**Background**

Small packing halls stack cartons by hand at the end of several lines, none busy enough for a fixed palletizer. They need a mobile palletizing station with a collaborative robot arm, which two people can move to another line between shifts.

**Goals**

- Stack cartons of up to 21 kg, from 400 x 300 x 250 mm to 600 x 400 x 300 mm (height last).
- Load a 1,200 x 1,200 mm pallet, 140 mm high, to 2,200 mm above the floor. The pallet stands beside the station.
- Handle eight cartons a minute, sixteen hours a day.
- Pick from roller tracks that slope up to 10° in any direction.
- Pass a doorway 1,200 mm wide; parts may come off for the move. Mass at most 500 kg.
- Keep the operator's controls between 800 and 1,400 mm above the floor.
- Build cost at most 32,000 euros at 100 stations a year.

**Constraints**

- Supply: single-phase 230 V, at most 4.5 kW, and compressed air at 6 bar.
- No anchors in the floor.
- No cable or hose outside the arm, where a carton could catch it.
- Customers' own tools must fit: flange to ISO 9409-1-50-4-M6.
- Indoor use with carton dust and occasional splashes; arm sealed to IP54.
- ISO 10218, with stop functions to PL d. The site supplies the scanner or light curtain; the station must accept its signal.
- Nothing may drop when power or a single drive part fails. A trapped person must be freed without mains.

The designer's answer:

**What the pallet asks of the arm**

I put the arm's base axis at the origin and the pallet 20 mm in front of the frame. The farthest 400 x 300 carton then has its centre 420 mm along and 1,450 mm out, a radius of 1,510 mm. The cups hang 390 mm below the wrist axis, so the wrist works at 780 mm for the first layer and 2,590 mm for the last.

An arm with four axes would be cheaper, but it always keeps its tool upright. Tracks that slope in any direction need full control of the tool's tilt, hence six axes.

**Why the shoulder must rise**

The arm also has to reach over the stack's near edge. With 100 mm to spare there, a fixed shoulder must stand at about 1,750 mm. To reach the first layer from there, the arm must be √(1,500² + 970²) = 1,786 mm long, and its shoulder would bear about 770 N m at rest. That is 94 % of the 819 N m of the largest gear that I want to carry, and the arm would stay that high on the move.

So the arm stands on a lifting column. Its links are 840 and 835 mm, and the shoulder travels from 1,465 to 2,115 mm. The 650 mm of travel is what fits with its guides inside a cabinet 995 mm high.

**Standing without anchors**

The frame is welded from steel box section 101.6 mm high. With the lift up, stopping from 2 m/s in 0.25 s puts about 460 N on the station 2.1 m up, or 970 N m. Arm and carton add 435 N m about the front feet, while 335 kg at 0.33 m hold only 1,080 N m. A bare frame would tip.

An outrigger puts a foot 1,619 mm out and moves the tipping line about 0.7 m from the centre of mass: 355 × 9.81 × 0.7 = 2,400 N m against 1,100. It forks over a stub of the frame and comes off with three M10 screws. A safety switch must keep the arm from starting unless the outrigger's foot bears on the floor. How it feels the foot's load, and how its lead unplugs with the outrigger, must be worked out. On its five feet the station's castors hang 21 mm clear of the floor. For a move the feet screw up, and on a level floor each of the four castors bears about 108 kg. On a rough floor two may carry nearly all, so each is rated for 500 / 2 = 250 kg; castors for 150 kg would be too weak. A castor sweeps 67 mm round its pivot, and the raised foot's pad begins 74 mm away.

**Lift: screw, rails and two brakes**

About 135 kg hang on a 25 x 10 ball screw: 135 × 9.81 × 0.01 / 2π = 2.1 N m. A 1 kW servo motor drives it through a 2:1 belt and gives 3.4 kN of thrust against 1.3 kN of weight. A belt can break, so besides the motor's brake a 5 N m brake sits on the screw itself. Neither would help if the ball nut lost its balls, so a steel safety nut is bolted to the same bracket. It runs clear in the screw's groove until it has to catch the column.

Four runner blocks guide the column, 146 mm apart in height. With the arm stretched out, its 710 N m at rest and a stop's 460 N a metre above the blocks make 1,170 N m. That puts 1,170 / (2 × 0.146) = 4.0 kN on each, of 26 kN rated. The mast is welded first, and both rail seats are then milled in one clamping.

**Torque, joint by joint**

A bought arm of this size would take most of the cost aim, so I build the joints around bought strain wave gears, frameless motors and bearings. Four gear sizes serve six joints. Sixteen hours a day means that loads at rest must stay under the rated torque.

- J2, shoulder: 25 kg at 1.675 m ask 411 N m and the links about 300, so 710 of 819 rated; peak 1,147.
- J1, base: about 103 kg m² stopped at 4.75 rad/s² ask 490 N m, from the same drive.
- J3, elbow: 205 N m from the load and some 55 from the forearm, of 460.
- J4, forearm roll: 45 N m at rest, since the tool hangs 165 mm to one side, and 143 in a stop, of 168.
- J5, wrist pitch: load times lever is 12.4 kg m. At 5 m/s² it bears 62 of 64 N m; in a stop at 8 m/s², 99 of its peak of 107.
- J6, tool spin: a 600 x 400 carton has 0.9 kg m², which 64 N m turn with ease. It shares J5's drive.

Held out level, the tallest carton alone would put 111 N m on J5. The controller therefore keeps the cups down, apart from the 10° at the pick, which costs 21 N m.

The whole arm hangs on J1's bearing. One row of rollers of this size bears about 690 N m, less than the load at rest, so it gets two rows, good for 1,400.

**Housings without dies**

Each housing is a T: a barrel for the drive and a branch to the next link. Milled from solid, J1's would start as a block of some 26 kg. A die for each of six shapes would be spread over only 100 castings a year. Sand-cast A356 suits both volume and cost. It asks for machining stock at the three ends, rounded cores, and one chucking for the two seats that centre gear and bearing on each other.

The links are drawn 6061 tubes, 114.3 and 82.55 mm across, bonded into turned collars. At 960 N m the upper tube sees 22 MPa. Shafts and flanges are turned, and the joints' caps are printed.

**Lines through the middle**

Power, bus and air run through the joints' hollow shafts (through the last one only signals and air) and twist at most 180° either way. Below, they drop through the column into an energy chain. Rubber rings at the turning seams and foam under the caps keep dust and splashes out; lip seals inside hold the gears' grease.

**Gripping cardboard**

Six 80 mm bellows cups cover 270 x 206 mm, well inside the smallest carton. At 50 kPa on porous board they hold 6 × 4,072 mm² × 0.05 = 1,222 N, six times the carton's weight. A stop is harder: at 8 m/s² across the gripper the tallest carton puts 21 × 8 × 0.15 / 0.126 + 103 = 303 N on one row of cups, which holds 611 N, twice as much. Lengthwise the outer pair bears 201 of 407 N. Slantwise a corner cup bears 34 + √(67² + 66²) = 128 of 204 N. Twelve 40 mm cups in rows 78 mm apart would hold only 305 N a row, against a pull of 426. They would make the gripper 0.6 kg lighter, but J5 bears the heavier one, with 64 − 62 = 2 N m to spare. Two ejectors with non-return valves hold the vacuum for a while if the air fails. If a mains failure stops the compressor too, the carton may drop; an air tank must be sized for that. The gripper sits on the standard flange and comes off for other tools.

**Cabinet, electrics and stop**

The cabinet is folded from 1.9 mm sheet, laser-cut, so it needs no tools of its own. Its console slopes at 45°. Bought units sit on one backplate: a 72 V supply for the arm, a 24 V supply, the controller and the safety relay. The backup battery stands on the deck.

A stop brakes all axes under control. Half a second later the relay cuts the power and the spring brakes close, while the vacuum stays on. A key switch and a held button open one axis's brakes from the battery; a hexagon key winds the lift.

**Assembly and service**

Frame, mast, lift and wired backplate come first. The welded cabinet is lowered over them, then the arm is built up joint by joint. Motor cartridges are assembled on the bench and go in from the rear of each housing. The electrics are reached through a cover at the back, the lift through the front door.

**Check against the brief**

- Carton 21 kg: the joints carry it by the sums above, which leave out the mass of the second brakes and give J5 only 2 N m to spare on estimated masses; at 50 kPa the grip holds 1.6 times the pull of a hard stop, by estimate. To be tested.
- Pallet: met. For the far corner's first layer the arm stretches to 1,649 of 1,675 mm. Cartons under about 190 mm high could not be laid there.
- Stack 2,200 mm: met, at 1,573 mm of stretch.
- Eight a minute, sixteen hours a day: to be tested; the life of gears and bearings must be worked out.
- Sloping tracks: met at rest, with 21 of 64 N m on J5. A stop at 8 m/s² there would ask 21 + 99 = 120, over its peak of 107; the controller must hold it to (107 − 21) / 12.4 = 6.9 m/s².
- Doorway: met, 974 mm wide without the outrigger and with the arm parked lengthwise.
- Two people to move it: to be tested, with about 430 kg on the castors.
- Mass: about 450 kg without the second brakes, estimated; to be weighed.
- Controls: met, 985 to 1,219 mm on the console.
- Cost: not costed. Own joints, shared drives, sand castings and folded sheet serve it.
- Supply: about 2.1 kW for the arm, 1 kW for the lift motor and 0.24 kW at 24 V make 3.3 kW before losses; but the 72 V supply can give 4.5 kW for 3 s, which with the other two makes 5.7, so the controller must cap the arm's short peaks; to be tested.
- No anchors: 1.7 to 2.2 times the tipping moment on the pallet side with the outrigger down, by estimate; to be tested. Missed if the arm starts without the outrigger, and over the back, where none stands. There the controller keeps the cups under 0.4 m/s: a stop that again takes 0.25 s then puts 970 × 0.4 / 2 = 194 N m on the station, and with 435 from arm and carton that makes 629 against 1,080, or 1.7 times. A safety controller to PL d must watch this limit; which one, and how it reads the joints safely, must be worked out.
- Lines inside the arm: met; only short signal leads show, above the gripper's lid.
- Tool flange: met, with four M6 on a 50 mm circle and a 31.5 mm pilot. The 6 mm dowel is pressed into the gripper's stem, since on the flange it would keep off every tool that has no hole for it.
- IP54 of the arm, and the cabinet against dust and splashes: to be tested.
- ISO 10218 and PL d: not shown; the risk assessment and each stop function's level must be worked out, then tested.
- Nothing drops: provided for when power (while the air lasts), the lift's belt or its ball nut fails, to be tested; missed for a broken gear in J2, J3 or J4, since the brakes sit ahead of these, and for a failed brake in these joints, which have only one each. They need a second spring brake each, on the gear's output, that closes at every stop and when the gear breaks. The brakes' room, mass and cost must be worked out; at the elbow J2 can bear only (819 − 710) / (9.81 × 0.84) = 13 kg more.
- Freeing a person: provided for; to be tested.

Weak spots that stay open: J5 has little in hand, and its slim neck takes no larger gear; its load must be reckoned again from weighed parts. The blocks' short spacing may let the raised column sway; how far must be worked out, and a taller carriage would spread them. The front door opens only some 200 mm while a loaded pallet stands there; the buyer must say if that can be moved for service. The station doesn't run until the site plugs in its scanner or light curtain.

**What could still tip or drop**

The model that follows lacks the switch for the outrigger's foot, the safety controller for the speed over the back, the air tank, and the second brakes in J2, J3 and J4. All of them hold up its release.

design.py (build123d, millimetres) builds the pieces and their assembly, and ends with product, the parts list, where each made piece names the folder of its shop programs. Its other words: bodies: what moves as one, the first standing still; joins: how the copies of a body hold; joints: a tree, each at 0 in the pose drawn; stops: copies that meet at the end of a range; couples: gears, screws, belts and cables; cables: drawn only; order: each copy with the way it comes from, and how far; show: about six seconds of the product at work; yearly: how many are made in a year; spec: the ratings, loads, sizes and flows of such a product; drives: what moves each axis; tools: tool points with their payload; tolerances: datums, sizes and fits that matter, by piece. Part 1 of 5:

FILE: design.py
"""Mobile palletizing station: a six-axis collaborative arm on a lifting column, in a control cabinet on a wheeled frame."""

import math
from collections import defaultdict
from dataclasses import dataclass, replace

from build123d import *


X, Y, Z = Vector(1, 0, 0), Vector(0, 1, 0), Vector(0, 0, 1)
UP = (Align.CENTER, Align.CENTER, Align.MIN)
DOWN = (Align.CENTER, Align.CENTER, Align.MAX)


def frame(origin, z, x=None):
    return Location(Plane(origin, x_dir=x, z_dir=z))


# ------------------------------------------------------------------ metric fasteners
PITCH = {3: 0.5, 4: 0.7, 5: 0.8, 6: 1, 8: 1.25, 10: 1.5, 12: 1.75, 16: 2}
CLEARANCE = {3: 3.4, 4: 4.5, 5: 5.5, 6: 6.6, 8: 9, 10: 11, 12: 13.5, 16: 17.5}
HEAD = {3: 5.5, 4: 7, 5: 8.5, 6: 10, 8: 13, 10: 16, 12: 18}
COUNTERBORE = {3: 6.5, 4: 8, 5: 10, 6: 11, 8: 15, 10: 18, 12: 20}
KEY = {3: 2.5, 4: 3, 5: 4, 6: 5, 8: 6, 10: 8, 12: 10}
SMALL_KEY = {3: 2, 4: 2.5, 5: 3, 6: 4, 8: 5, 10: 6}
SUNK_HEAD, SUNK_BELOW = 2.24, 0.3  # a countersunk head is 2.24 d across and lies 0.3 under the face
REAMER_ROOM = 1.5  # a blind hole is drilled so much deeper than it is reamed
G14, G18 = (13.16, 1.337), (9.73, 0.907)  # ISO 228 G1/4 and G1/8: major diameter, pitch
LEAD_IN, SLIP, PRESS, BOND = 0.6, 0.05, 0.08, 0.1  # chamfer of seats; play of a turned pilot, grip of a plastic bush, play of a bonded seat
MILLED_SLIP, TUBE_BOND, SEAT_PLAY = 0.12, 0.4, 0.02  # play in a milled bore, round a drawn tube that is bonded, and of a bought part in its H7 seat
KEYWAYS = {17: (5, 3, 2.3), 19: (6, 3.5, 2.8), 20: (6, 3.5, 2.8)}  # DIN 6885 by shaft: width, depth in the shaft, depth in the hub

# ------------------------------------------------------------------ base frame; the origin is on the floor under J1
DECK_Z, DECK_T = 250, 6.35
FRAME_X0, FRAME_X1, FRAME_W = -770, 920, 760
BEAM, BEAM_R, BEAM_CAP = 101.6, 5.5, 3.04
BEAM_WALL, END_BEAM_WALL = 3.175, 4.76
END_BEAM_W, STUB_Y = 165.1, -580
BEAM_TOP = DECK_Z - DECK_T
BEAM_Z, BEAM_BOTTOM = BEAM_TOP - BEAM / 2, BEAM_TOP - BEAM
END_BEAM_X, SIDE_BEAM_Y = FRAME_X0 + END_BEAM_W / 2, (FRAME_W - BEAM) / 2
CROSS_BEAMS_X = (-350, 100, FRAME_X1 - BEAM / 2)  # two of them carry the mast
MAST_W = 310
PAD_L, PAD_W, PAD_T = 225, 130, 15.88
PAD_Z = BEAM_BOTTOM - PAD_T
FOOT_D, FOOT_H, FOOT_M, FOOT_HEX_Z, FOOT_STUD_TOP = 130, 12, 16, 40, 175
CASTOR_INSET, CASTOR_H, CASTOR_TRAIL, WHEEL_D, WHEEL_W = (187, 80), 105, 28, 75, 40  # a castor swivels clear of its raised foot
CASTOR_SWIVELS = (90, 90, 90, 90)  # lengthwise, so that the plates' screws pass beside the wheels
CASTOR_PLATE, CASTOR_HOLES = (64, 92, 6), (46, 72)
OUTRIGGER_X, OUTRIGGER_Y0, OUTRIGGER_Y1 = FRAME_X0 + END_BEAM_W - BEAM / 2, -1670, -598
SPLICE_W, SPLICE_T, SPLICE_Y0, SPLICE_Y1, SPLICE_BOLTS_Y = 90, 9.53, -735, -405, (-550, -490, -430)
TIP_PAD_L, SPLICE_PLAY = 115, 0.7  # the fork slides on over four coats of powder, and its bolts close the rest
LOWER_SPLICE_T, SLEEVE_D, SLEEVE_WALL, SLEEVE_HOLE = 12.7, 21.3, 3.175, 21.43  # half-inch pipe keeps the bolts from crushing the beam

# ------------------------------------------------------------------ cabinet
SHEET, SHELL_R, FOLD_R, FLANGE = 1.9, 6, 2, 32  # thickness, inside radii of shell and of small folds, flange width
CAB_X0, CAB_X1, CAB_W, CAB_TOP = -360, 896, 380, 1245
NOSE_R, RIDGE_X, SLOPE = 55, 590, 45
SHELL_SEAM_X, RELIEF = 822, 3  # the welded seam lies on the far side
DOOR_X0, DOOR_X1, DOOR_Z0, DOOR_Z1, DOOR_GAP, DOOR_DEPTH = -312, 200, 304, 1198, 3, 18
DOOR_Z = (DOOR_Z0 + DOOR_Z1) / 2
HINGE_PITCH, HINGE_W, HINGE_H, HINGE_T, HINGE_OUT, HINGE_HOLES = 386, 44, 54, 5, 7, (14, 16)
HINGE_X = DOOR_X1 - DOOR_GAP / 2
LOCK_X, LOCK_PITCH, LOCK_D, CAM_L, CAM_T = -270, 490, 28, 36, 3
PULL_X, PULL, PULL_CUT, PULL_SCREWS = -243, (34, 98), (26, 66), 84
DOOR_SEAL, DOOR_SQUEEZE, DOOR_STOP_LIP = 6, 2, 22
GRILLE, GRILLE_T, GRILLE_CUT, GRILLE_SCREWS, GRILLE_SLATS = 150, 12, 124, 136, 12
SIDE_GRILLE_X, SIDE_GRILLE_Z, END_GRILLE_Z = 358, 1154, 361
SWITCH_X, SWITCH_Z, SWITCH, SWITCH_T, SWITCH_CUT, SWITCH_SCREWS = 554, 1164, 58, 22, 38, 48
SCREEN, SCREEN_GLASS, SCREEN_CUT, SCREEN_DOWN = (284, 242), (238, 186), (256, 216), 158  # 12 inch panel; down from the ridge
BUTTON_DOWN, BUTTON_PITCH, PANEL_HOLE = 368, 75, 22.3  # IEC 60947-5-1 panel holes
PLUGS_X, PLUGS_Y, PLUG_HOLE = (410, 490), 82, 20
SERVICE_X, SERVICE_Z, SERVICE, SERVICE_LAP = 500, 630, (540, 600), 22  # opening on the far side
INLET_Y, INLET_Z = (-60, 60), 340  # mains and air inlets in the far end
SOCKETS_Z, RELEASE_Z, RELEASE_KEY_Z, MAIN_EARTH_Y = 420, 1060, 1000, -115  # over them the sockets for guard and line, and the brake release's button and key switch
INTERLOCK, INTERLOCK_STUDS, INTERLOCK_STUD_L, INTERLOCK_GAP, INTERLOCK_Z = (18, 52, 16), 38, 20, 5, 1120  # the door's safety switch
STUD_FLANGE = 5.5, 1  # across and high, of an M4 weld stud to ISO 13918 PT
CABINET_SCREWS_X = (-250, 0, 230, 500, 770)
HOOD_X0, HOOD_X1, HOOD_W, HOOD_H, HOOD_PLUG_X = -267, -92, 184, 58, -155  # it ends 3 mm from the column: no finger goes between
SURROUND_X0, SURROUND_X1, SURROUND_W = -283, 116, 220
SURROUND_SEAM_X, HOOD_SCREWS_X, SURROUND_SCREWS_X, BELT_WINDOW_W = -91, (-268, -120), (-50, 80), 84
CLINCH_HOLE = 5.4  # M4 self-clinching nuts
EARTH_X, EARTH_Z, EARTH_STUD = (140, 240), 1030, 12  # on the door and beside it
BACKPLATE_X, BACKPLATE_Y, BACKPLATE, BACKPLATE_FLANGE = 515, -108, (550, 700), 42
BATTERY_X, BATTERY_Y, BATTERY = 520, 85, (120, 170, 125)  # it lies on the deck, behind the service cover

# ------------------------------------------------------------------ lift
LIFT_TRAVEL = 650
COLUMN, COLUMN_WALL, COLUMN_R, COLUMN_Z0, COLUMN_TOP, COLUMN_CAP_T = 177.8, 4.76, 10, 292, 1250, 18
COLUMN_WINDOW_Z, COLUMN_WINDOW_D, CLAMP_Z = 540, 80, 410
CARRIAGE_W, CARRIAGE_H, CARRIAGE_T, CARRIAGE_R = 304, 230, 18, 6
CARRIAGE_X = -COLUMN / 2 - CARRIAGE_T
RAIL_Y, RAIL_W, RAIL_H, RAIL_PITCH, RAIL_HOLES, RAIL_SEAT = 120, 23, 22, 60, 15, 1.5  # size 25 profile rail
BLOCK_W, BLOCK_L, BLOCK_H, BLOCK_HOLES, BLOCK_SEAT, BUFFER_L = 48, 84, 40, 35, 5, 18
RAIL_PLAY, RAIL_SEAT_R = 0.06, 8  # rails and blocks lie between two flanks each, milled after welding, which back up their screws against 3.3 kN of side force either way
BLOCK_PLAY = 0.16  # a block's width varies by 0.1 either way, and its seat's by 0.04
RAIL_SEAT_W, BLOCK_SEAT_W = RAIL_W + RAIL_PLAY, BLOCK_W + BLOCK_PLAY
RAIL_X, RAIL_L = CARRIAGE_X + BLOCK_SEAT - BLOCK_H, CARRIAGE_H + LIFT_TRAVEL
UPRIGHT_D, UPRIGHT_W, UPRIGHT_WALL, UPRIGHT_R = 101.6, 50.8, 7.94, 9
UPRIGHT_X = RAIL_X + RAIL_SEAT - UPRIGHT_D / 2
MAST_FOOT_X0, MAST_FOOT_X1, MAST_FOOT_T, MAST_BOLTS_X, MAST_BOLTS_Y = -294, 20, 15.88, (-272, -90, -5), 122
MAST_Z0, MAST_Z1, MAST_HEAD_T = DECK_Z + MAST_FOOT_T, 1231, 9.53
MAST_HEAD_X0, MAST_HEAD_X1, MAST_TONGUE_W = -280, -110, 150
SCREW_X, SCREW_D, SCREW_LEAD, SCREW_JOURNAL = -145, 25, 10, 20
NUT_D, NUT_L, NUT_FLANGE, NUT_CIRCLE, NUT_Z = 40, 85, (62, 48, 12), 51, 345  # DIN 69051 flange nut
SAFETY_NUT, SAFETY_NUT_FLANGE, SAFETY_NUT_CIRCLE = (48, 54), (70, 8), 59  # it runs clear in the screw's groove, and catches the column if the ball nut fails
BRACKET_W, BRACKET_H, BRACKET_X0, BRACKET_SCREWS = 84, 40, -180, (62, 20)
SUPPORT, SUPPORT_HOLES, SUPPORT_H, SLEEVE_Z, SUPPORT_FLOAT = (60, 130, 12), (40, 110), 34, 9, 1.5
LOCK_NUT, LOCK_NUT_PITCH = (32, 6), 1  # KM4
SCREW_BRAKE, SCREW_BRAKE_CIRCLE, SCREW_BRAKE_HUB, BRAKE_KEY_L = (70, 20), 60, 32, 14  # 135 kg on the screw ask 2.1 N m of its 5
MOTOR, MOTOR_L, MOTOR_PILOT, MOTOR_CIRCLE, MOTOR_SHAFT, BELT_SLOT = 80, 170, 70, 90, 19, 4
BELT_PITCH, BELT_W, BELT_T, SCREW_TEETH, MOTOR_TEETH = 5, 15, 2, 44, 22
PULLEY_Z, PULLEY_H, PULLEY_HUB, PULLEY_BORE, SHAFT_FLAT, PULLEY_KEY_L = 1248, 28, 30, 17, 1, 22
MOTOR_X, WINDING_KEY = SCREW_X - 81, 6  # a hexagon key in the screw's top winds the lift by hand
LIMITS_Z, LIMIT = (COLUMN_Z0 + 20, COLUMN_Z0 + RAIL_L - 20), (76, 18, 12)  # they sense the carriage across 2 mm; the last 20 mm are run at a creep
CABLE_HOLE, CLAMP_LANES, CLAMP_OUT, CLAMP_SCREWS, CLAMP_L = 60, (-5, 5, 15, -15), 10, 52, 16  # lanes of power, bus, air and earth
EARTH_WIRE = 3.5

# ------------------------------------------------------------------ arm
BASE_PLATE_T, BASE_BOLTS, BASE_CIRCLE, BASE_BORE, BASE_PILOT = 22, 148, 150, 128, 3
BASE_SHROUD_GAP, BASE_SEAL_Z = 0.3, -9  # the base's rim stands round J1's bearing, and seals on it
BASE_DOWEL, BASE_DOWEL_L, BASE_DOWEL_ANGLES = 8, 40, (0, 135)  # they clock base and plate on the column, one way only
J1_Z, UPPER_ARM, FOREARM, ELBOW_DROOP, SEAM = 1355, 840, 835, 1.2, 1
UPPER_TUBE, FORE_TUBE = 114.3, 82.55
UPPER_WALL, FORE_WALL = 4.76, 3.175


@dataclass(frozen=True)
class Socket:
    """Where two links meet: a spigot in a socket, a ring of screws, and dowels that take the torque and let it fit one way only.
    Radial countersunk screws draw the socket's wall onto the spigot; where a collar leaves room, cap screws along its tube clamp it face to face."""
    outer: float
    d: float
    depth: float
    m: int
    length: int
    count: int
    circle: float  # of the dowels, and of the screws along a tube
    dowel: tuple  # diameter and length
    dowel_angles: tuple = (0,)
    flange: float = 0  # the collar's thickness under the screws along its tube
    dowel_position: float = 0.02  # diameter of the zone for a dowel hole's axis, where there are two

    wall = property(lambda k: k.d - k.circle)  # of a spigot with dowels in its end


@dataclass(frozen=True)
class Rear:
    """Bearings, seal, brake, encoders and control board, which two sizes of drive share."""
    name: str
    journal: float
    bearing_d: float
    race: float
    shaft_bore: float
    tube_d: float
    tube_wall: float
    tube_end: float
    brake_d: float
    brake_len: float
    brake_circle: float
    encoder_d: float
    encoder_circle: float
    ring_d: float
    m: int
    post_circle: float
    board_d: float
    plate_screws: int
    seal: tuple  # outside diameter and width of the lip seal on the hollow shaft
    plug_r: float
    signal_d: float
    signal_r: tuple  # where the leads of output encoder, motor encoder and brake rise
    lanes: tuple  # (offset, diameter) of the three power cores together, bus cable and air tube


@dataclass(frozen=True)
class Bridge:
    """A power board, with its motor leads, its plugs and the heat sink under its switches."""
    name: str
    amps: float  # at the peak torque of the largest motor that it feeds
    rear: Rear
    board_d: float
    phase_r: float
    spread: float  # degrees from lead to lead
    phase_d: float
    phase_hole: float
    shaft_plug: tuple  # x, y, and whether it is an angled XT60 that opens toward the branch; if not, an upright XT30
    branch_plug: tuple
    sink: tuple  # its inner face from the axis, thickness, width
    sink_screws: tuple  # from the axis, and apart

    phase_angles = property(lambda b: [PHASE_ANGLE + k * b.spread for k in (-1, 0, 1)])
    sink_h = property(lambda b: b.rear.brake_len + ENCODER_T + 2 + CARRIER_T + POWER_POST - GASKET_T + GASKET_SQUEEZE)


@dataclass(frozen=True)
class Drive:
    """One size of joint drive. z runs from the turning seam toward the cap."""
    size: int
    ratio: int
    socket: Socket
    bridge: Bridge
    bearing_w: float
    race: float
    web: float  # of the output flange
    output: tuple  # each ring of screws: thread, length, count, circle
    flex: tuple
    gear: tuple
    spline_d: float
    spline_w: float
    pilot_d: float
    cup_d: float
    cup_len: float
    stator_d: float
    stator_len: float
    rotor_d: float
    case_d: float
    motor: str
    brake: str
    rating: tuple  # N m rated and peak, degrees a second
    grams: tuple  # circular spline, flexspline, wave generator, stator, rotor, outer ring, inner ring
    rows: int = 1  # of rollers in the output bearing, each bearing_w wide
    nose: float = 0  # how far its inner ring stands out, as a pilot

    rear = property(lambda s: s.bridge.rear)
    cup_z = property(lambda s: BEARING_Z + s.bearing_w)
    bearing_z = property(lambda s: s.cup_z - s.rows * s.bearing_w)
    row_zs = property(lambda s: [s.bearing_z + (k + 0.5) * s.bearing_w for k in range(s.rows)])
    face_z = property(lambda s: s.bearing_z - s.nose)
    hub_z = property(lambda s: s.face_z + (0 if s.nose else HUB_PILOT))
    case_z = property(lambda s: s.cup_z + s.cup_len)
    spline_z = property(lambda s: s.case_z - s.spline_w)
    stator_z = property(lambda s: s.case_z + CASE_FRONT)
    plate_z = property(lambda s: s.stator_z + s.stator_len + PLATE_PILOT + 1)
    brake_z = property(lambda s: s.plate_z + PLATE_T)
    encoder_z = property(lambda s: s.brake_z + s.rear.brake_len)
    carrier_z = property(lambda s: s.encoder_z + ENCODER_T + 2)
    tube_z = property(lambda s: s.carrier_z + CARRIER_T + ENCODER_T + 1)
    power_z = property(lambda s: s.carrier_z + CARRIER_T + POWER_POST)
    control_z = property(lambda s: s.power_z + BOARD_T + CONTROL_POST)
    web_z = property(lambda s: s.face_z - s.web)
    lip_z = property(lambda s: s.spline_z + 2 - s.rear.seal[1])
    hub_d = property(lambda s: s.rear.tube_d + 6)


@dataclass(frozen=True)
class Housing:
    """A T-shaped joint housing. Its branch points along x, and its barrel bulges the other way."""
    name: str
    drive: Drive
    neck_len: float
    step: float  # over this length the neck widens into the barrel
    flow: tuple  # and along this curve: parts of the way along and outward
    body_d: float
    bulge: float
    wall: float
    rim_z: float
    slant: float
    top_z: float
    cap_d: float
    cap_r: float
    cap_post: float
    branch_z: float
    branch_len: float
    socket: Socket
    blend: float

    rim = property(lambda h: Plane((-h.bulge, 0, h.rim_z), x_dir=X.rotate(Axis.Y, -h.slant), z_dir=Z.rotate(Axis.Y, -h.slant)))
    mouth = property(lambda h: frame((h.branch_len, 0, h.branch_z), X, Z))
    room_d = property(lambda h: h.body_d - 2 * h.wall)


# the inside of the joints
BEARING_Z, BALL_BEARING_W, SPLINE_PILOT, SEAL_CORD, SEAL_Z, SEAL_GROOVE = 6, 7, 2, 2, 1, 2.65
CASE_FRONT, CASE_FLANGE, CASE_BEARING_Z, PLATE_PILOT, PLATE_T, SHIM_T = 13, 12, 4.5, 3, 8, 1
ENCODER_T, CARRIER_T, BUSH_WALL, BOARD_T, POWER_POST, CONTROL_POST, FLAT = 6, 3.04, 1.5, 1.6, 10, 12, 0.8
POST_ANGLE, PHASE_ANGLE, SIGNAL_ANGLE, EARTH_ANGLE, CONTROL_GAP = 60, 120, 236, 330, 42
BUS_PLUG_ANGLE, HEADER_ANGLE, BOARD_SLOT_ANGLE, BOARD_SLOT = -66, 222, 22, 6.5
ANGLED_PLUG, UPRIGHT_PLUG_H = (30, 4.2), 16  # as mated: length and middle height of an XT60PW, height of an XT30
SINK_SCREW_L, SINK_THREAD, RING_SCREW_Z, RING_SCREW_L, EARTH_WASHER_T = 35, 6, 3.3, 4, 0.5
STOCK, CORE_R, BRANCH_WALL, CAP_WALL, CAP_LIP, JOURNAL_GRIP = 2.5, 3, 10, 3, 6, 0.016
HUB_PILOT, TRACK_L, TRACK_RELIEF, TRACK_LEAD_IN = 2.5, 12, 0.15, 15  # the lip seal's track on the hollow shaft: its length, how far it stands proud, and its cone in degrees
CAP_FOAM, CAP_GAP, GASKET_T, GASKET_SQUEEZE = 3, 2, 1, 0.2
LARGE = Rear("large", 40, 52, 45, 34, 31.75, 3, 30, 78, 18, 68, 70, 61, 50, 4, 100, 110, 6, (41.28, 4.8), 44, 2, (42, 45, 48), ((-6, 7), (0.5, 4), (6.5, 6)))
SMALL = Rear("small", 25, 37, 29, 20, 19.05, 2.3, 17, 50, 14, 43, 48, 40, 31, 3, 66, 74, 3, (25.4, 3.2), 29.5, 1.5, (29, 31, 33), ((-4.7, 4.5), (-0.8, 3), (3.9, 6)))
LARGE_BRIDGE = Bridge("large", 42, LARGE, 110, 43, 10, 4, 3, (22, -23, True), (22, -5, True), (46, 11.11, 34.93), (50.5, 20))
MEDIUM_BRIDGE = Bridge("medium", 28, SMALL, 92, 33, 13, 4, 3, (31, -22.5, False), (12, -9, True), (36.2, 9.53, 23.81), (41, 12))
SMALL_BRIDGE = Bridge("small", 10, SMALL, 74, 27.5, 10, 2, 1.75, (21.5, -14.5, False), (21.5, -5.5, False), (29.2, 9.53, 19.05), (33.4, 10))
SIZE_45 = Drive(45, 160, Socket(172, 158, 20, 6, 20, 18, 142, (10, 24), (100, 260), dowel_position=0.025), LARGE_BRIDGE, bearing_w=24, race=112, web=10,
                output=(10, 25, 8, 92), flex=(12, 30, 8, 62), gear=(8, 80, 12, 140),
                spline_d=155, spline_w=19, pilot_d=122, cup_d=114, cup_len=58, stator_d=115, stator_len=44, rotor_d=72, case_d=129,
                motor="72 V 2 kW 6.4 Nm", brake="8 Nm", rating=(819, 1147, 120), grams=(1100, 500, 700, 1500, 450, 1500, 1400))
SIZE_40 = Drive(40, 160, Socket(150, 138, 20, 6, 20, 12, 124, (8, 20), (90, 240)), LARGE_BRIDGE, bearing_w=22, race=98, web=10,
                output=(8, 25, 8, 80), flex=(10, 25, 8, 56), gear=(6, 70, 12, 120),
                spline_d=135, spline_w=17, pilot_d=107, cup_d=101, cup_len=53, stator_d=94, stator_len=40, rotor_d=62, case_d=110,
                motor="72 V 1.2 kW 3.6 Nm", brake="8 Nm", rating=(460, 841, 120), grams=(800, 380, 520, 900, 280, 1100, 950))
SIZE_32 = Drive(32, 100, Socket(128, 114, 16, 5, 20, 12, 104, (5, 12), flange=8), MEDIUM_BRIDGE, bearing_w=18, race=80, web=9,
                output=(6, 20, 8, 64), flex=(8, 20, 8, 44), gear=(5, 65, 12, 100),
                spline_d=110, spline_w=14, pilot_d=87, cup_d=82, cup_len=44, stator_d=76, stator_len=40, rotor_d=46, case_d=90,
                motor="72 V 750 W 2.1 Nm", brake="2 Nm", rating=(168, 433, 210), grams=(420, 190, 280, 560, 170, 650, 560))
SIZE_20 = Drive(20, 100, Socket(86, 74, 13, 4, 16, 12, 64, (5, 12), (90, 240)), SMALL_BRIDGE, bearing_w=14, race=52, web=8,
                output=(4, 16, 12, 43), flex=(4, 12, 12, 32), gear=(3, 50, 16, 62),
                spline_d=70, spline_w=8, pilot_d=54, cup_d=51, cup_len=34, stator_d=60, stator_len=34, rotor_d=38, case_d=73,
                motor="72 V 400 W 1.1 Nm", brake="2 Nm", rating=(64, 107, 210), grams=(120, 65, 95, 330, 80, 210, 160))
# The whole arm hangs on J1's bearing: 710 N m at rest and 960 N m when it stops, where one row of its size bears 690. Its second row reaches down into the base.
BASE_DRIVE, BASE_MOMENT = replace(SIZE_45, rows=2, nose=5, web=20, output=(10, 40, 8, 92), gear=(8, 100, 12, 140), grams=(*SIZE_45.grams[:5], 3100, 3200)), 1400
BOWL, OGEE = ((0, 0), (0.5, 0.7), (1, 1)), ((0, 0), (0.25, 0.13), (0.5, 0.5), (0.75, 0.87), (1, 1))  # how a neck widens into its barrel
SHOULDER_SOCKET, ELBOW_SOCKET = Socket(160, 130, 8, 6, 20, 12, 144, (5, 12), flange=6), Socket(145, 122, 8, 5, 16, 12, 134, (5, 12), flange=6)
J1 = Housing("J1", BASE_DRIVE, neck_len=28, step=9, flow=BOWL, body_d=200, bulge=13, wall=6, rim_z=187, slant=18, top_z=240, cap_d=200, cap_r=14, cap_post=20, branch_z=110, branch_len=109, socket=SIZE_45.socket, blend=10)
J2 = Housing("J2", SIZE_45, neck_len=4, step=17, flow=OGEE, body_d=200, bulge=13, wall=6, rim_z=211, slant=0, top_z=229, cap_d=194, cap_r=13, cap_post=12, branch_z=110, branch_len=126, socket=SHOULDER_SOCKET, blend=8)
J3 = Housing("J3", SIZE_40, neck_len=22, step=13, flow=OGEE, body_d=190, bulge=16, wall=6, rim_z=200, slant=0, top_z=217, cap_d=184, cap_r=12, cap_post=12, branch_z=118, branch_len=118, socket=ELBOW_SOCKET, blend=8)
J4 = Housing("J4", SIZE_32, neck_len=10, step=11, flow=OGEE, body_d=154, bulge=0, wall=5, rim_z=194, slant=0, top_z=240, cap_d=154, cap_r=24, cap_post=50, branch_z=110, branch_len=95, socket=SIZE_40.socket, blend=8)
J5 = Housing("J5", SIZE_20, neck_len=34, step=11, flow=OGEE, body_d=100, bulge=5, wall=4, rim_z=146, slant=0, top_z=183, cap_d=100, cap_r=10, cap_post=15, branch_z=95, branch_len=95, socket=SIZE_20.socket, blend=6)
J6 = Housing("J6", SIZE_20, neck_len=34, step=11, flow=OGEE, body_d=100, bulge=5, wall=4, rim_z=146, slant=0, top_z=183, cap_d=100, cap_r=10, cap_post=15, branch_z=95, branch_len=69, socket=SIZE_20.socket, blend=6)
TUBE_SEAT_Z, FORE_SEAT_Z, WRIST_SEAT_Z = 8, 24, 34  # where the tubes end inside their collars
SHOULDER_COLLAR, ELBOW_COLLAR = (36, 60), (32, 56)  # end of the flare, length
COLLAR_D, COLLAR_WAIST, COLLAR_BEAD = 124, 119.5, 8
FORE_COLLAR_D, FORE_COLLAR_FLARE, FORE_COLLAR_L = 89, 46, 68
WRIST_COLLAR_D, WRIST_COLLAR_L, WRIST_GROOVES, WRIST_GROOVE = 94, 80, (24, 52), (4, 89)
TUBE_PIN, TUBE_PIN_L, ARM_PIN_Z, FORE_PIN_Z, WRIST_PIN_Z = 4, 8, 43, 60, 68  # a pin on the far side clocks each collar on its tube, and earths the tube

# ------------------------------------------------------------------ tool; z from the seam of J6
TOOL_Z, TOOL_CIRCLE, TOOL_PILOT, TOOL_DOWEL = -26, 50, 31.5, 6  # ISO 9409-1-50-4-M6
STEM_D, STEM_BORE, STEM_FLANGE, STEM_Z, STEM_PORT_Z, STEM_FILLET = 35, 15, (63, 7), -204, -176, 2
STEM_FOOT_D, STEM_FOOT_T, STEM_FOOT_EDGE = 90, 14, 3
FOOT_PILOT, FOOT_DOWEL_R, LID_BOSS = 2, 35, 17  # the stem's foot has four M8 on the tool circle, a pilot round the air fitting's boss, and a dowel
GRIP_L, GRIP_W, GRIP_H, GRIP_R, LID_T = 270, 166, 38, 4, 6.35
GRIP_WALL, GRIP_FLOOR, GRIP_POCKET_R = 11, 8, 9
LID_Z = STEM_Z - LID_T
GRIP_Z = LID_Z - (GASKET_T - GASKET_SQUEEZE) - GRIP_H
LID_SCREWS_X, CUP_PITCH, CUP_ROWS, CUPS_A_ROW, CUP_D, CUP_H = (-128, -45, 45, 128), 95, 126, 3, 80, 46
EJECTOR_Y, EJECTOR_Z, EJECTOR_M, VACUUM_SWITCH_X, RELEASE_VALVE_X = 28, 22, 16, -72, -108

AT_J1 = frame((0, 0, J1_Z), Z, Y)
AT_J2 = frame((0, J1.branch_len + SEAM, J1_Z + J1.branch_z), Y, Z)
AT_J3 = frame(AT_J2.position + Vector(0, J2.branch_z - J3.branch_z, UPPER_ARM), Y, -Z)
FORE_WAY = (-X).rotate(Axis.Y, -ELBOW_DROOP)
ELBOW = AT_J3.position - Y * (J4.branch_len + SEAM)
AT_J4 = frame(ELBOW + FORE_WAY * J4.branch_z, -FORE_WAY, Y)
AT_J5 = frame(ELBOW + FORE_WAY * FOREARM + Y * J5.branch_z, -Y, -FORE_WAY)
AT_J6 = frame(AT_J5.position + Vector(0, J6.branch_len + SEAM, -J6.branch_z), Z, -Y)
UPPER_TUBE_L = UPPER_ARM - J2.branch_len - J3.branch_len - 2 * TUBE_SEAT_Z
FORE_TUBE_L = FOREARM - J4.branch_z - SEAM - J5.branch_len - FORE_SEAT_Z - WRIST_SEAT_Z


# ================================================================== features
@dataclass(frozen=True)
class Holes:
    """Like holes. Each spot lies on the face that the drill enters, its z pointing out of the metal."""
    spots: list
    d: float
    depth: float
    blind: bool = False
    thread: float = 0
    pitch: float = 0
    thread_len: float = 0
    counterbore: tuple = (0, 0)
    countersink: float = 0
    reamed: bool = False

    @property
    def seats(self):
        """Where the heads of the screws come to lie."""
        return [spot * Pos(0, 0, -self.counterbore[1] - SUNK_BELOW * bool(self.countersink)) for spot in self.spots]


def clear(m, spots, depth, bored=0, sunk=False, d=None):
    return Holes(spots, d or CLEARANCE[m], depth, counterbore=(COUNTERBORE[m], bored) if bored else (0, 0), countersink=round(SUNK_HEAD * m + 2 * SUNK_BELOW, 2) * sunk)


def tapped(m, spots, length, blind=False, pitch=None):
    pitch = pitch or PITCH[m]
    return Holes(spots, round(m - pitch + 0.001, 1), length + 3 * pitch * blind, blind, m, pitch, length)


def drill(*tables):
    for holes in tables:
        with Locations(*holes.spots):
            if holes.thread:
                Cylinder(holes.thread / 2, holes.thread_len, align=DOWN, mode=Mode.SUBTRACT)
            if holes.blind or not holes.thread:
                Cylinder(holes.d / 2, holes.depth, align=DOWN, mode=Mode.SUBTRACT)
            if holes.blind and holes.reamed:
                Cylinder(holes.d / 2 - 0.1, holes.depth + REAMER_ROOM, align=DOWN, mode=Mode.SUBTRACT)
            if holes.counterbore[1]:
                Cylinder(holes.counterbore[0] / 2, holes.counterbore[1], align=DOWN, mode=Mode.SUBTRACT)
            if holes.countersink:
                with Locations((0, 0, 1)):
                    Cone(holes.d / 2 - 0.1, holes.countersink / 2 + 1, (holes.countersink - holes.d) / 2 + 1.1, align=DOWN, mode=Mode.SUBTRACT)


def facing(way, points):
    return [frame(point, way) for point in points]


def polar(r, angle, z=0):
    return Vector(r, 0, z).rotate(Axis.Z, angle)


def bolt_circle(d, count, z, way=Z, start=0):
    return facing(way, [polar(d / 2, start + 360 * k / count, z) for k in range(count)])


def corners(length, width, z=0, x=0, y=0):
    return [Vector(x + i * length / 2, y + j * width / 2, z) for i in (-1, 1) for j in (-1, 1)]


def radial(socket, d, z):
    angles = [360 * (k + 0.5) / socket.count for k in range(socket.count)]
    return [frame(polar(d / 2, a, z), polar(1, a)) for a in angles]


def socket_holes(socket, mouth=Location()):
    """Countersunk holes round a socket whose mouth faces +z."""
    return clear(socket.m, [mouth * spot for spot in radial(socket, socket.outer, -socket.depth / 2)], (socket.outer - socket.d) / 2 + 0.5, sunk=True)


def spigot_holes(socket, z):
    return tapped(socket.m, radial(socket, socket.d, z), socket.wall + 0.5)


def flange_spots(socket, face):
    return [face * spot for spot in bolt_circle(socket.circle, socket.count, 0, Z, 180 / socket.count)]


def flange_holes(socket, face, flare):
    """Holes through a collar's flare, which ends so far over its face; their narrow counterbores stay inside its foot."""
    return Holes(flange_spots(socket, face * Pos(0, 0, flare)), CLEARANCE[socket.m], flare, counterbore=(HEAD[socket.m] + 0.5, flare - socket.flange))


def flange_threads(socket, face):
    return tapped(socket.m, flange_spots(socket, face), socket.length - socket.flange + 2, True)


def dowel_holes(socket, z, way, at=Location(), pressed=False):
    d, length = socket.dowel
    spots = [at * spot for spot in facing(way, [polar(socket.circle / 2, a, z) for a in socket.dowel_angles])]
    return Holes(spots, d - 0.02 if pressed else d + SEAT_PLAY, length / 2 + (not pressed), blind=True, reamed=True)


def section(*points):
    """Half of a round piece, from its corners: (r, z), (r, z, chamfer) or (r, z, 0, radius)."""
    outline = []
    for k, (r, z, *edge) in enumerate(points):
        here, others = Vector(r, z), (points[k - 1], points[(k + 1) % len(points)])
        outline += [here + (Vector(o[:2]) - here).normalized() * edge[0] for o in others] if edge and edge[0] else [here]
    with BuildSketch(Plane.XZ) as sketch:
        Polygon(*outline, align=None)
        for r, z, _, radius in (p for p in points if len(p) == 4):
            fillet(sketch.vertices().sort_by_distance((r, z, 0))[0], radius)
    return sketch.sketch


def ring(outer, bore, z0, z1, edge=0):
    return section((bore / 2, z0, edge), (outer / 2, z0, edge), (outer / 2, z1, edge), (bore / 2, z1, edge))


def disc(d, z0, z1, mode=Mode.ADD, x=0, y=0):
    with Locations((x, y, z0)):
        Cylinder(d / 2, z1 - z0, align=UP, mode=mode)


def block(xs, ys, zs, mode=Mode.ADD):
    with Locations((min(xs), min(ys), min(zs))):
        Box(abs(xs[1] - xs[0]), abs(ys[1] - ys[0]), abs(zs[1] - zs[0]), align=Align.MIN, mode=mode)


def both(size, middle=0):
    return middle - size / 2, middle + size / 2


def key_seat(d, z):
    """Where a key lies in a shaft: on the floor of its seat, on the -x side."""
    return frame((KEYWAYS[d][1] - d / 2, 0, z), -X, Z)


def cut_key_seat(d, z, length):
    with BuildSketch(Plane(key_seat(d, z))) as seat:
        SlotOverall(length - 0.02, KEYWAYS[d][0] - 0.02)
    extrude(seat.sketch, d, mode=Mode.SUBTRACT)


def cut_keyway(d, zs):
    width, _, depth = KEYWAYS[d]
    block((-d / 2 - depth, 0), both(width + 0.02), zs, Mode.SUBTRACT)


def hexagon(flats, z):
    with BuildSketch(Plane.XY.offset(z)) as sketch:
        RegularPolygon(flats / 2, 6, major_radius=False)
    return sketch.sketch


def rounded(length, width, r, plane=Plane.XY, x=0, y=0):
    with BuildSketch(plane) as sketch:
        with Locations((x, y)):
            RectangleRounded(length, width, r)
    return sketch.sketch


def box_section(w, h, wall, r, plane=Plane.XY):
    with BuildSketch(plane) as sketch:
        RectangleRounded(w, h, r)
        RectangleRounded(w - 2 * wall, h - 2 * wall, r - wall, mode=Mode.SUBTRACT)
    return sketch.sketch


def folded(plane, points, r, t=SHEET):
    """The section of a folded sheet, from the corners of its middle line."""
    with BuildSketch(plane) as sketch:
        with BuildLine():
            FilletPolyline(*points, radius=r + t / 2)
        trace(line_width=t)
    return sketch.sketch


def flange(start, end, out, turn, width, r):
    """Folds a flange from start to end, which lie on the outer face where the flat ends. It leaves along out, and turns toward turn."""
    start, along = Vector(start), Vector(end) - Vector(start)
    reach = r + SHEET / 2
    plane = Plane(start, x_dir=out, z_dir=Vector(out).cross(Vector(turn)))
    extrude(folded(plane, [(-1, SHEET / 2), (reach, SHEET / 2), (reach, width)], r), along.length, dir=along)


def socket_bore(socket, bore, z=0):
    """The corners of a socket whose mouth faces +z at z, from the outside to the bore behind it."""
    return (socket.outer / 2, z, LEAD_IN), (socket.d / 2, z, LEAD_IN), (socket.d / 2, z - socket.depth), (bore / 2, z - socket.depth)


# ================================================================== joint housings and caps
def housing_skin(h, over=0):
    """The outside of a casting; over lengthens its three ends."""
    neck, step_z = h.drive.socket.outer, h.neck_len + h.step
    with BuildPart() as skin:
        disc(neck, -over, h.neck_len)
        for along, out in h.flow:
            with BuildSketch(Plane((-h.bulge * out, 0, h.neck_len + h.step * along))):
                Circle((neck + (h.body_d - neck) * out) / 2)
        loft()
        disc(h.body_d, step_z, h.top_z + over, x=-h.bulge)
        with Locations(frame((0, 0, h.branch_z), X, -Z)):
            Cylinder(h.socket.outer / 2, h.branch_len + over, align=UP)
        fillet([e for e in skin.edges(Select.NEW) if e.geom_type == GeomType.BSPLINE], h.blend)
        split(bisect_by=h.rim.offset(over), keep=Keep.BOTTOM)
    return skin.part


def branch_room(h, over):
    """The core in the branch, from its mouth. It leaves a flange for the screws along a tube, or a rib under each dowel."""
    k = h.socket
    with BuildPart() as room:
        if k.flange:
            inner, outer, t = k.d / 2 - STOCK, k.outer / 2 - BRANCH_WALL, k.length + 2
            revolve(section((0, over), (inner, over), (inner, -t, 0, CORE_R), (outer, inner - outer - t, 0, CORE_R), (outer, -h.branch_len), (0, -h.branch_len)), Axis.Z)
        else:
            with BuildSketch(Plane.XY.offset(-h.branch_len)) as ribs:
                Circle(k.d / 2 - 4)
                with Locations(*(polar(k.circle / 2, a) for a in k.dowel_angles)):
                    Circle(k.dowel[0], mode=Mode.SUBTRACT)
                fillet([v for v in ribs.vertices() if abs(math.hypot(v.X, v.Y) - k.d / 2 + 4) < 0.01 and abs(v.Y) > 1], k.dowel[0])
            extrude(amount=h.branch_len + over)
    return room.part


def housing_room(h, over=1):
    """What the core leaves open; over carries it past the three ends."""
    s, floor_z = h.drive, h.drive.spline_z + SPLINE_PILOT
    pocket_z = max(h.neck_len + h.step, s.cup_z) + h.wall  # a full wall ties the gear's seat to the neck
    with BuildPart() as room:
        disc(h.room_d, pocket_z if floor_z > pocket_z + 5 else floor_z, h.top_z + over, x=-h.bulge)
        fillet(room.edges().sort_by(Axis.Z)[0], CORE_R)
        split(bisect_by=h.rim.offset(over), keep=Keep.BOTTOM)
        if h.bulge:
            block((0, h.body_d), both(h.body_d), (0, floor_z), Mode.SUBTRACT)
        with Locations(h.mouth):
            add(branch_room(h, over))
        disc(s.spline_d + 9 if floor_z > pocket_z + 5 else 2 * h.body_d, 0, floor_z, Mode.SUBTRACT)
        disc(s.pilot_d - 2 * STOCK, 0, floor_z)
        revolve(section((0, -over), (s.socket.d / 2 - STOCK, -over), (s.socket.d / 2 - STOCK, s.cup_z - STOCK, 0, CORE_R), (0, s.cup_z - STOCK)), Axis.Z)
    return room.part


def gear_spots(s, z, way=Z):
    return bolt_circle(s.gear[3], s.gear[2], z, way, 180 / s.gear[2])


def housing_holes(h):
    """For the gear's screws, and for the dowels and screws of the next link."""
    s, k = h.drive, h.socket
    return [clear(s.gear[0], gear_spots(s, s.cup_z, -Z), s.spline_z - s.cup_z, d=CLEARANCE[s.gear[0]] + 0.2), dowel_holes(k, 0 if k.flange else -k.depth, Z, h.mouth),
            flange_threads(k, h.mouth) if k.flange else socket_holes(k, h.mouth)]


def gear_seats(s):
    """The corners of the two H7 seats that centre flexspline and circular spline on each other; they are bored in one chucking."""
    seat, pilot = (s.socket.d + SEAT_PLAY) / 2, (s.pilot_d + SEAT_PLAY) / 2
    return (seat + LEAD_IN, 0), (seat, LEAD_IN), (seat, s.cup_z), (pilot, s.cup_z), (pilot, s.spline_z)


def make_housing(h):
    s, k = h.drive, h.socket
    with BuildPart() as housing:
        add(housing_skin(h))
        add(housing_room(h), mode=Mode.SUBTRACT)
        # seats of the crossed roller bearing, from the front, and of the circular spline, from the rear
        revolve(section((0, 0), *gear_seats(s), (s.spline_d / 2 + 1, s.spline_z), (s.spline_d / 2 + 1, s.spline_z + 4), (0, s.spline_z + 4)), Axis.Z, mode=Mode.SUBTRACT)
        with Locations(h.mouth):
            Cylinder(k.d / 2, k.depth + bool(k.flange), align=DOWN, mode=Mode.SUBTRACT)
            Cone(k.d / 2 - 1, k.d / 2 + LEAD_IN, LEAD_IN + 1, align=DOWN, mode=Mode.SUBTRACT)
        drill(*housing_holes(h))
    return housing.part


def post_spots(rear, z, way=Z):
    return bolt_circle(rear.post_circle, 3, z, way, POST_ANGLE)


def cap_holes(h):
    return clear(h.drive.rear.m, post_spots(h.drive.rear, h.top_z), h.top_z - h.drive.control_z - BOARD_T - h.cap_post, sunk=True)


def make_cap(h):
    face, lip_d, holes = h.rim.offset(CAP_GAP), h.room_d - 2.4, cap_holes(h)
    with BuildPart() as lip:
        disc(lip_d, 0, h.top_z, x=-h.bulge)
        split(bisect_by=face, keep=Keep.BOTTOM)
        split(bisect_by=face.offset(-CAP_LIP), keep=Keep.TOP)
    with BuildPart() as hollow:
        disc(h.cap_d - 2 * CAP_WALL, 0, h.top_z - CAP_WALL, x=-h.bulge)
        fillet(hollow.edges().sort_by(Axis.Z)[-1], h.cap_r - CAP_WALL)
        split(bisect_by=face.offset(CAP_WALL), keep=Keep.TOP)
        disc(lip_d - 4, 0, h.rim_z + CAP_GAP + CAP_WALL + 1, x=-h.bulge)
        if h.slant:
            disc(lip_d - 4, 0, h.top_z - h.cap_r, x=-h.bulge)
    with BuildPart() as cap:
        disc(h.cap_d, 0, h.top_z, x=-h.bulge)
        fillet(cap.edges().sort_by(Axis.Z)[-1], h.cap_r)
        split(bisect_by=face, keep=Keep.TOP)
        add(lip.part)
        add(hollow.part, mode=Mode.SUBTRACT)
        # the lip is notched where the cables come up from the branch
        with BuildPart(mode=Mode.SUBTRACT):
            disc(h.room_d, 0, h.top_z, x=-h.bulge)
            split(bisect_by=face.offset(CAP_WALL + 0.5), keep=Keep.BOTTOM)
            block((0, h.body_d), both(h.drive.rear.tube_d + 4), (0, h.top_z), Mode.INTERSECT)
        with Locations(*post_spots(h.drive.rear, h.top_z - 1)):
            Cylinder(1.5 * h.drive.rear.m, holes.depth - 1, align=DOWN)
        drill(holes)
    return cap.part


def make_cap_gasket(h):
    """Cut from adhesive-backed foam, and stuck to the housing's rim."""
    stretch = 1 / math.cos(math.radians(h.slant))
    with BuildPart() as gasket:
        with BuildSketch():
            for d, mode in ((h.cap_d - 0.5, Mode.ADD), (h.room_d - 1, Mode.SUBTRACT)):
                Ellipse(d / 2 * stretch, d / 2, mode=mode) if h.slant else Circle(d / 2, mode=mode)
        extrude(amount=CAP_FOAM)
    return gasket.part


# ================================================================== joint drives: turned pieces
def web_holes(s):
    m, _, count, circle = s.output
    return clear(m, bolt_circle(circle, count, s.web_z, -Z), s.web)


def output_holes(s):
    k, front = s.socket, -SEAM - s.socket.depth
    return [web_holes(s), dowel_holes(k, front, -Z, pressed=True), flange_threads(k, frame(Z * front, -Z, X)) if k.flange else spigot_holes(k, front + k.depth / 2)]


def make_output_flange(s):
    k, bore, land = s.socket, s.rear.tube_end / 2, s.socket.d / 2 - 0.3
    front, recess, pilot, plug = -SEAM - k.depth, k.d / 2 - k.wall, (s.hub_d - SLIP) / 2, (k.d - SLIP) / 2
    with BuildPart() as output:
        revolve(section((bore, s.web_z), (recess, s.web_z), (recess, front, LEAD_IN), (plug, front, 1), (plug, -SEAM - 0.5), (land, -SEAM + 0.5),
                        (land, BEARING_Z - 1, 0.4), (s.race / 2 - 1, BEARING_Z - 1), (s.race / 2 - 1, BEARING_Z), (pilot, BEARING_Z), (pilot, s.hub_z, LEAD_IN),
                        (bore, s.hub_z, 0.3)), Axis.Z)
        revolve(ring(k.d + 2, k.d - 1.7 * SEAL_CORD, SEAL_Z, SEAL_Z + SEAL_GROOVE), Axis.Z, mode=Mode.SUBTRACT)
        drill(*output_holes(s))
    return output.part


def make_hollow_shaft(s, stock=0):
    """Carries the output's angle back to its encoder, and shields the cables from the rotor. The gear's lip seal rides up a shallow cone onto a hardened track,
    plunge-ground to Ra 0.4. stock: what is left on that for grinding."""
    r, (first, last) = s.rear, both(TRACK_L, s.lip_z)
    bore, end, track = r.tube_d / 2 - r.tube_wall, (r.tube_end - SLIP) / 2, r.tube_d / 2 + stock
    body, slope = r.tube_d / 2 - TRACK_RELIEF, math.tan(math.radians(TRACK_LEAD_IN))
    with BuildPart() as shaft:
        revolve(section((bore, s.web_z, 0.3), (end, s.web_z, 0.4), (end, s.hub_z), (body, s.hub_z), (body, first - TRACK_RELIEF / slope), (track, first + stock / slope),
                        (track, last - stock / slope), (end, last + (r.tube_d / 2 - end) / slope), (end, s.tube_z, 0.4), (bore, s.tube_z, 0.3)), Axis.Z)
    return shaft.part


def plate_spots(s, z):
    return bolt_circle((s.stator_d + s.case_d) / 2, s.rear.plate_screws, z, Z, 90)


def motor_case_holes(s):
    m, blind = s.gear[0], s.gear[3] - s.gear[0] < s.case_d
    return [tapped(m, gear_spots(s, s.case_z, -Z), 7.5 if blind else CASE_FLANGE, blind), tapped(s.rear.m, plate_spots(s, s.plate_z), 10, True)]


def make_motor_case(s):
    r, z = s.rear, s.case_z
    lip, seat, stator, recess = r.bearing_d / 2 - 2, r.bearing_d / 2, (s.stator_d + BOND) / 2, z + SPLINE_PILOT + 0.5
    pilot = (s.pilot_d + SEAT_PLAY) / 2
    shoulder = ((s.spline_d / 2, z, LEAD_IN), (s.spline_d / 2, z + CASE_FLANGE, LEAD_IN), (s.case_d / 2, z + CASE_FLANGE)) if s.spline_d > s.case_d else ((s.case_d / 2, z, LEAD_IN),)
    with BuildPart() as case:
        revolve(section((lip, recess), (pilot, recess), (pilot, z, 0.3), *shoulder, (s.case_d / 2, s.plate_z, LEAD_IN), (stator, s.plate_z, LEAD_IN),
                        (stator, s.stator_z), (stator - 2, s.stator_z), (stator - 2, s.stator_z - 1.5), (seat, s.stator_z - 1.5, LEAD_IN),
                        (seat, z + CASE_BEARING_Z), (lip, z + CASE_BEARING_Z)), Axis.Z)
        drill(*motor_case_holes(s))
    return case.part


def brake_spots(rear, z):
    return bolt_circle(rear.brake_circle, 3, z, Z, POST_ANGLE)


def sink_spots(b, z):
    radius, apart = b.sink_screws
    return on_top([(radius, y) for y in both(apart)], z)


def bearing_plate_holes(s):
    r, b, through = s.rear, s.bridge, PLATE_T + PLATE_PILOT
    depth = lambda circle: through if circle < s.stator_d else PLATE_T
    return [clear(r.m, plate_spots(s, s.brake_z), PLATE_T), tapped(r.m, brake_spots(r, s.brake_z), through), tapped(r.m, post_spots(r, s.brake_z), depth(r.post_circle)),
            tapped(3, [Rot(0, 0, PHASE_ANGLE) * spot for spot in sink_spots(b, s.brake_z)], depth(2 * b.sink_screws[0])),
            Holes(facing(Z, [polar(b.phase_r, a, s.brake_z) for a in b.phase_angles]), b.phase_d + 1.5, through)]


def make_bearing_plate(s):
    r, front = s.rear, s.plate_z - PLATE_PILOT
    seat, floor, pilot = (r.bearing_d + 0.02) / 2, front + BALL_BEARING_W + SHIM_T, (s.stator_d + BOND - SLIP) / 2
    with BuildPart() as plate:
        revolve(section((seat, front, LEAD_IN), (pilot, front, 0.3), (pilot, s.plate_z), (s.case_d / 2, s.plate_z), (s.case_d / 2, s.brake_z, 0.3),
                        (seat - 2.5, s.brake_z), (seat - 2.5, floor), (seat, floor)), Axis.Z)
        drill(*bearing_plate_holes(s))
    return plate.part


def rotor_flats(s):
    """Where the flats for wave generator and brake begin and end."""
    return (s.spline_z + 1, s.case_z - 1), (s.brake_z, s.encoder_z + ENCODER_T)


def rotor_journals(s):
    return (s.case_z + 1, s.case_z + CASE_BEARING_Z + BALL_BEARING_W), (s.plate_z - PLATE_PILOT, s.plate_z - PLATE_PILOT + BALL_BEARING_W + 1)


def make_rotor_shaft(s, stock=0):
    """stock: what is left on the journals for grinding."""
    r = s.rear
    bore, journal, end, body = r.shaft_bore / 2, (r.journal + JOURNAL_GRIP) / 2 + stock, (r.journal - 1) / 2, r.race / 2 - 0.5
    ((first, front), (rear, last)), collar = rotor_journals(s), s.stator_z + 3
    (nose, _), (_, tail) = rotor_flats(s)
    with BuildPart() as shaft:
        revolve(section((bore, nose), (end - SLIP / 2, nose, 0.5), (end - SLIP / 2, first), (journal, first, 0.2), (journal, front), (body, front),
                        (body, collar), (body + 1.5, collar), (body + 1.5, collar + 3), (body, collar + 3), (body, rear, 0.3), (journal, rear),
                        (journal, last, 0.2), (end - SLIP / 2, last), (end - SLIP / 2, tail, 0.5), (bore, tail)), Axis.Z)
        for span in rotor_flats(s):
            block((end - FLAT, r.journal), both(r.journal), span, Mode.SUBTRACT)
    return shaft.part


def encoder_spots(rear, z):
    return bolt_circle(rear.encoder_circle, 2, z, Z, 90)


def carrier_holes(rear):
    return [clear(rear.m, post_spots(rear, CARRIER_T), CARRIER_T), tapped(3, encoder_spots(rear, CARRIER_T), CARRIER_T)]

def make_encoder_carrier(rear):
    """A three-armed plate for the output encoder and the bush that steadies the hollow shaft; the leads pass between its arms."""
    scallop = rear.board_d / 5
    with BuildPart() as carrier:
        with BuildSketch() as outline:
            Circle(rear.board_d / 2)
            with PolarLocations(rear.encoder_d / 2 + 1 + scallop, 3):
                Circle(scallop, mode=Mode.SUBTRACT)
            fillet(outline.vertices().filter_by(lambda v: abs(v.Y) > 1), 2)
            Circle(rear.tube_end / 2 + BUSH_WALL, mode=Mode.SUBTRACT)
        extrude(amount=CARRIER_T)
        drill(*carrier_holes(rear))
    return carrier.part


def heat_sink_holes(b):
    return clear(3, sink_spots(b, b.sink_h), b.sink_h, bored=round(b.sink_h + SINK_THREAD - SINK_SCREW_L, 2))


def make_heat_sink(b):
    """A length of flat bar that leads the bridge's heat down to the bearing plate, and so into the housing."""
    inner, t, width = b.sink
    with BuildPart() as sink:
        block((inner, inner + t), both(width), (0, b.sink_h))
        drill(heat_sink_holes(b))
    return sink.part


def make_thermal_pad(b):
    inner, t, width = b.sink
    with BuildPart() as pad:
        block((inner, inner + t), both(width), (0, GASKET_T))
    return pad.part


def board_holes(rear):
    return clear(rear.m, post_spots(rear, BOARD_T), BOARD_T, d=rear.m + 0.3)


def board_plugs(rear):
    """Where the bus plugs in, from the shaft and from the branch, and the header by which the two boards plug into each other."""
    bus_x = 3.2 * rear.lanes[1][1] + 4
    return {"shaft bus": Vector(-bus_x, rear.lanes[1][0]), "branch bus": polar(0.7 * rear.plug_r, BUS_PLUG_ANGLE), "header": polar(0.7 * rear.plug_r, HEADER_ANGLE)}


def make_power_board(b):
    rear = b.rear
    with BuildPart() as board:
        with BuildSketch():
            Circle(b.board_d / 2)
            Circle(rear.tube_end / 2 - 0.5, mode=Mode.SUBTRACT)
            with Locations((b.board_d / 2 - 3.5, 0)):  # a flat for the air tube
                Rectangle(10, b.board_d, align=(Align.MIN, Align.CENTER), mode=Mode.SUBTRACT)
            with Locations(polar(b.board_d / 2, SIGNAL_ANGLE)):  # a notch for the encoder leads
                SlotOverall(b.board_d - rear.encoder_d - 6, 8, rotation=SIGNAL_ANGLE, mode=Mode.SUBTRACT)
            Rectangle(b.board_d, BOARD_SLOT, rotation=BOARD_SLOT_ANGLE, align=(Align.MIN, Align.CENTER), mode=Mode.SUBTRACT)  # the board slips off the air tube
        extrude(amount=BOARD_T)
        drill(board_holes(rear), Holes(facing(Z, [polar(b.phase_r, a, BOARD_T) for a in b.phase_angles]), b.phase_hole, BOARD_T))
    return board.part


def make_control_board(rear):
    with BuildPart() as board:
        with BuildSketch():
            Circle(rear.board_d / 2)
            Circle(rear.tube_end / 2 - 0.5, mode=Mode.SUBTRACT)
            Polygon((-6, 0), polar(rear.board_d, -CONTROL_GAP), polar(rear.board_d, CONTROL_GAP), align=None, mode=Mode.SUBTRACT)  # open for the cables
        extrude(amount=BOARD_T)
        drill(board_holes(rear))
    return board.part


# ================================================================== joint drives: bought units
def gear_screw_holes(s):
    m, length = s.gear[:2]
    return clear(m, gear_spots(s, s.bearing_z, -Z), s.cup_z - s.bearing_z, bored=s.case_z - s.bearing_z + min(2 * m, CASE_FLANGE - 1) - length)


def make_output_bearing_outer(s):
    with BuildPart() as outer:
        revolve(ring(s.socket.d, s.race + 0.2, s.bearing_z, s.cup_z, 0.5), Axis.Z)
        for z in s.row_zs:
            revolve(section((s.race / 2 - 1, z - 2.7), (s.race / 2 + 1.7, z), (s.race / 2 - 1, z + 2.7)), Axis.Z, mode=Mode.SUBTRACT)
        drill(gear_screw_holes(s))
    return outer.part


def flex_spots(s, z):
    return bolt_circle(s.flex[3], s.flex[2], z, Z, 180 / s.flex[2])


def output_bearing_holes(s):
    return [tapped(s.output[0], bolt_circle(s.output[3], s.output[2], s.face_z, -Z), s.bearing_w), tapped(s.flex[0], flex_spots(s, s.cup_z), s.bearing_w - 3.5)]


def make_output_bearing_inner(s):
    bore, race, hub = s.rear.tube_d / 2 + 1, s.race / 2, s.hub_d / 2
    front = [(bore, s.face_z, LEAD_IN), (race, s.face_z, 0.5)] if s.nose else [(bore, s.hub_z + 0.5), (hub, s.hub_z + 0.5), (hub, s.face_z, LEAD_IN), (race, s.face_z)]
    rollers = [corner for z in s.row_zs for corner in ((race, z - 1.5), (race + 1.5, z), (race, z + 1.5))]
    with BuildPart() as inner:
        revolve(section(*front, *rollers, (race, s.cup_z), (hub - 0.02, s.cup_z), (hub - 0.02, s.cup_z + 2, 0.3), (bore, s.cup_z + 2)), Axis.Z)
        drill(*output_bearing_holes(s))
    return inner.part


def flexspline_holes(s):
    return clear(s.flex[0], flex_spots(s, s.cup_z + s.flex[0]), s.flex[0])


def make_flexspline(s):
    boss, cup, top = (s.flex[3] + HEAD[s.flex[0]]) / 2 + 1, s.cup_d / 2, s.cup_z + s.flex[0]
    with BuildPart() as flexspline:
        revolve(section((s.hub_d / 2, s.cup_z), (boss, s.cup_z), (boss, s.cup_z + 2), (cup, s.cup_z + 2, 0, 2), (cup, s.case_z), (cup - 1, s.case_z),
                        (cup - 1, s.cup_z + 3, 0, 1), (boss, s.cup_z + 3), (boss, top), (s.hub_d / 2, top)), Axis.Z)
        drill(flexspline_holes(s))
    return flexspline.part


def gear_seal(s):
    """Bore and cord of the O-ring between circular spline and motor case."""
    return (s.pilot_d + 1, 1.5) if s.size > 20 else (s.pilot_d + 0.5, 1)


def make_circular_spline(s):
    bore, cord = gear_seal(s)
    with BuildPart() as spline:
        revolve(ring(s.spline_d, s.cup_d + 0.3, s.spline_z, s.case_z, 0.3), Axis.Z)
        revolve(ring(s.pilot_d, s.cup_d + 0.3, s.spline_z - SPLINE_PILOT, s.spline_z + 1, 0.4), Axis.Z)
        revolve(ring(s.pilot_d, s.cup_d + 0.3, s.case_z - 1, s.case_z + SPLINE_PILOT, 0.4), Axis.Z)
        revolve(ring(bore + 2.8 * cord, bore, s.case_z - 0.78 * cord, s.case_z), Axis.Z, mode=Mode.SUBTRACT)
        drill(clear(s.gear[0], gear_spots(s, s.case_z), s.spline_w))
    return spline.part


def flat_bore(rear, span):
    """Leaves the flat of a hub that sits on the rotor shaft."""
    end = (rear.journal - 1) / 2
    block((end - FLAT + 0.03, end + 0.3), both(2 * math.sqrt(2 * end * FLAT)), span)


def make_wave_generator(s):
    # the oval cam is drawn round, and the teeth of both splines are left out
    bore, cam, (front, flat_end) = (s.rear.journal - 1) / 2, s.cup_d / 2 - 1.1, rotor_flats(s)[0]
    with BuildPart() as generator:
        revolve(section((bore, front), (cam, front, 0.5), (cam, flat_end, 0.5), (bore + 3, flat_end), (bore + 3, s.case_z + 1), (bore, s.case_z + 1, 0.45)), Axis.Z)
        revolve(ring(1.86 * cam, 1.6 * cam, front, front + 1), Axis.Z, mode=Mode.SUBTRACT)  # the flexible ball bearing
        flat_bore(s.rear, (front, flat_end - 0.5))
        seat, width = s.rear.seal
        revolve(section((seat / 2, front), (seat / 2, front - width - 0.5, 0.4), (seat / 2 + 3, front - width - 0.5, 0.4), (seat / 2 + 3, front)), Axis.Z)  # the lip seal's hub
    return generator.part


def make_shaft_seal(rear):
    """Its open side faces the grease."""
    outer, shaft, w = rear.seal[0] / 2 + 0.05, rear.tube_d / 2, rear.seal[1]
    with BuildPart() as seal:
        revolve(section((outer, 0), (outer, w), (shaft + 0.6, w), (shaft - 0.15, 1), (shaft + 0.8, 0.3), (shaft + 1.2, w - 1.2), (outer - 1, w - 1.2), (outer - 1, 0)), Axis.Z)
    return seal.part


def make_stator(s):
    bore, end = s.rotor_d + 1.2, s.stator_z + s.stator_len
    with BuildPart() as stator:
        revolve(ring(s.stator_d, bore, s.stator_z, end - 6, 0.5), Axis.Z)
        revolve(ring(s.stator_d - 2, bore + 2, end - 7, end, 1), Axis.Z)
        with PolarLocations(bore / 2, 12):
            block((-1, 2.5), both(2), (s.stator_z, end), Mode.SUBTRACT)
    return stator.part


def make_rotor(s):
    with BuildPart() as rotor:
        revolve(ring(s.rotor_d, s.rear.race - 1 + BOND, s.stator_z + 6, s.stator_z + s.stator_len - 6, 0.5), Axis.Z)
    return rotor.part


def make_ball_bearing_ring(rear, outer):
    with BuildPart() as race:
        revolve(ring(rear.bearing_d, rear.race + 0.2, 0, BALL_BEARING_W, 0.3) if outer else ring(rear.race - 0.2, rear.journal, 0, BALL_BEARING_W, 0.3), Axis.Z)
        with Locations((0, 0, BALL_BEARING_W / 2)):  # the row of balls
            Torus(rear.race / 2, 1.54 if outer else 1.5, mode=Mode.SUBTRACT if outer else Mode.ADD)
    return race.part


def make_washer(outer, bore, t):
    with BuildPart() as washer:
        revolve(ring(outer, bore, 0, t), Axis.Z)
    return washer.part
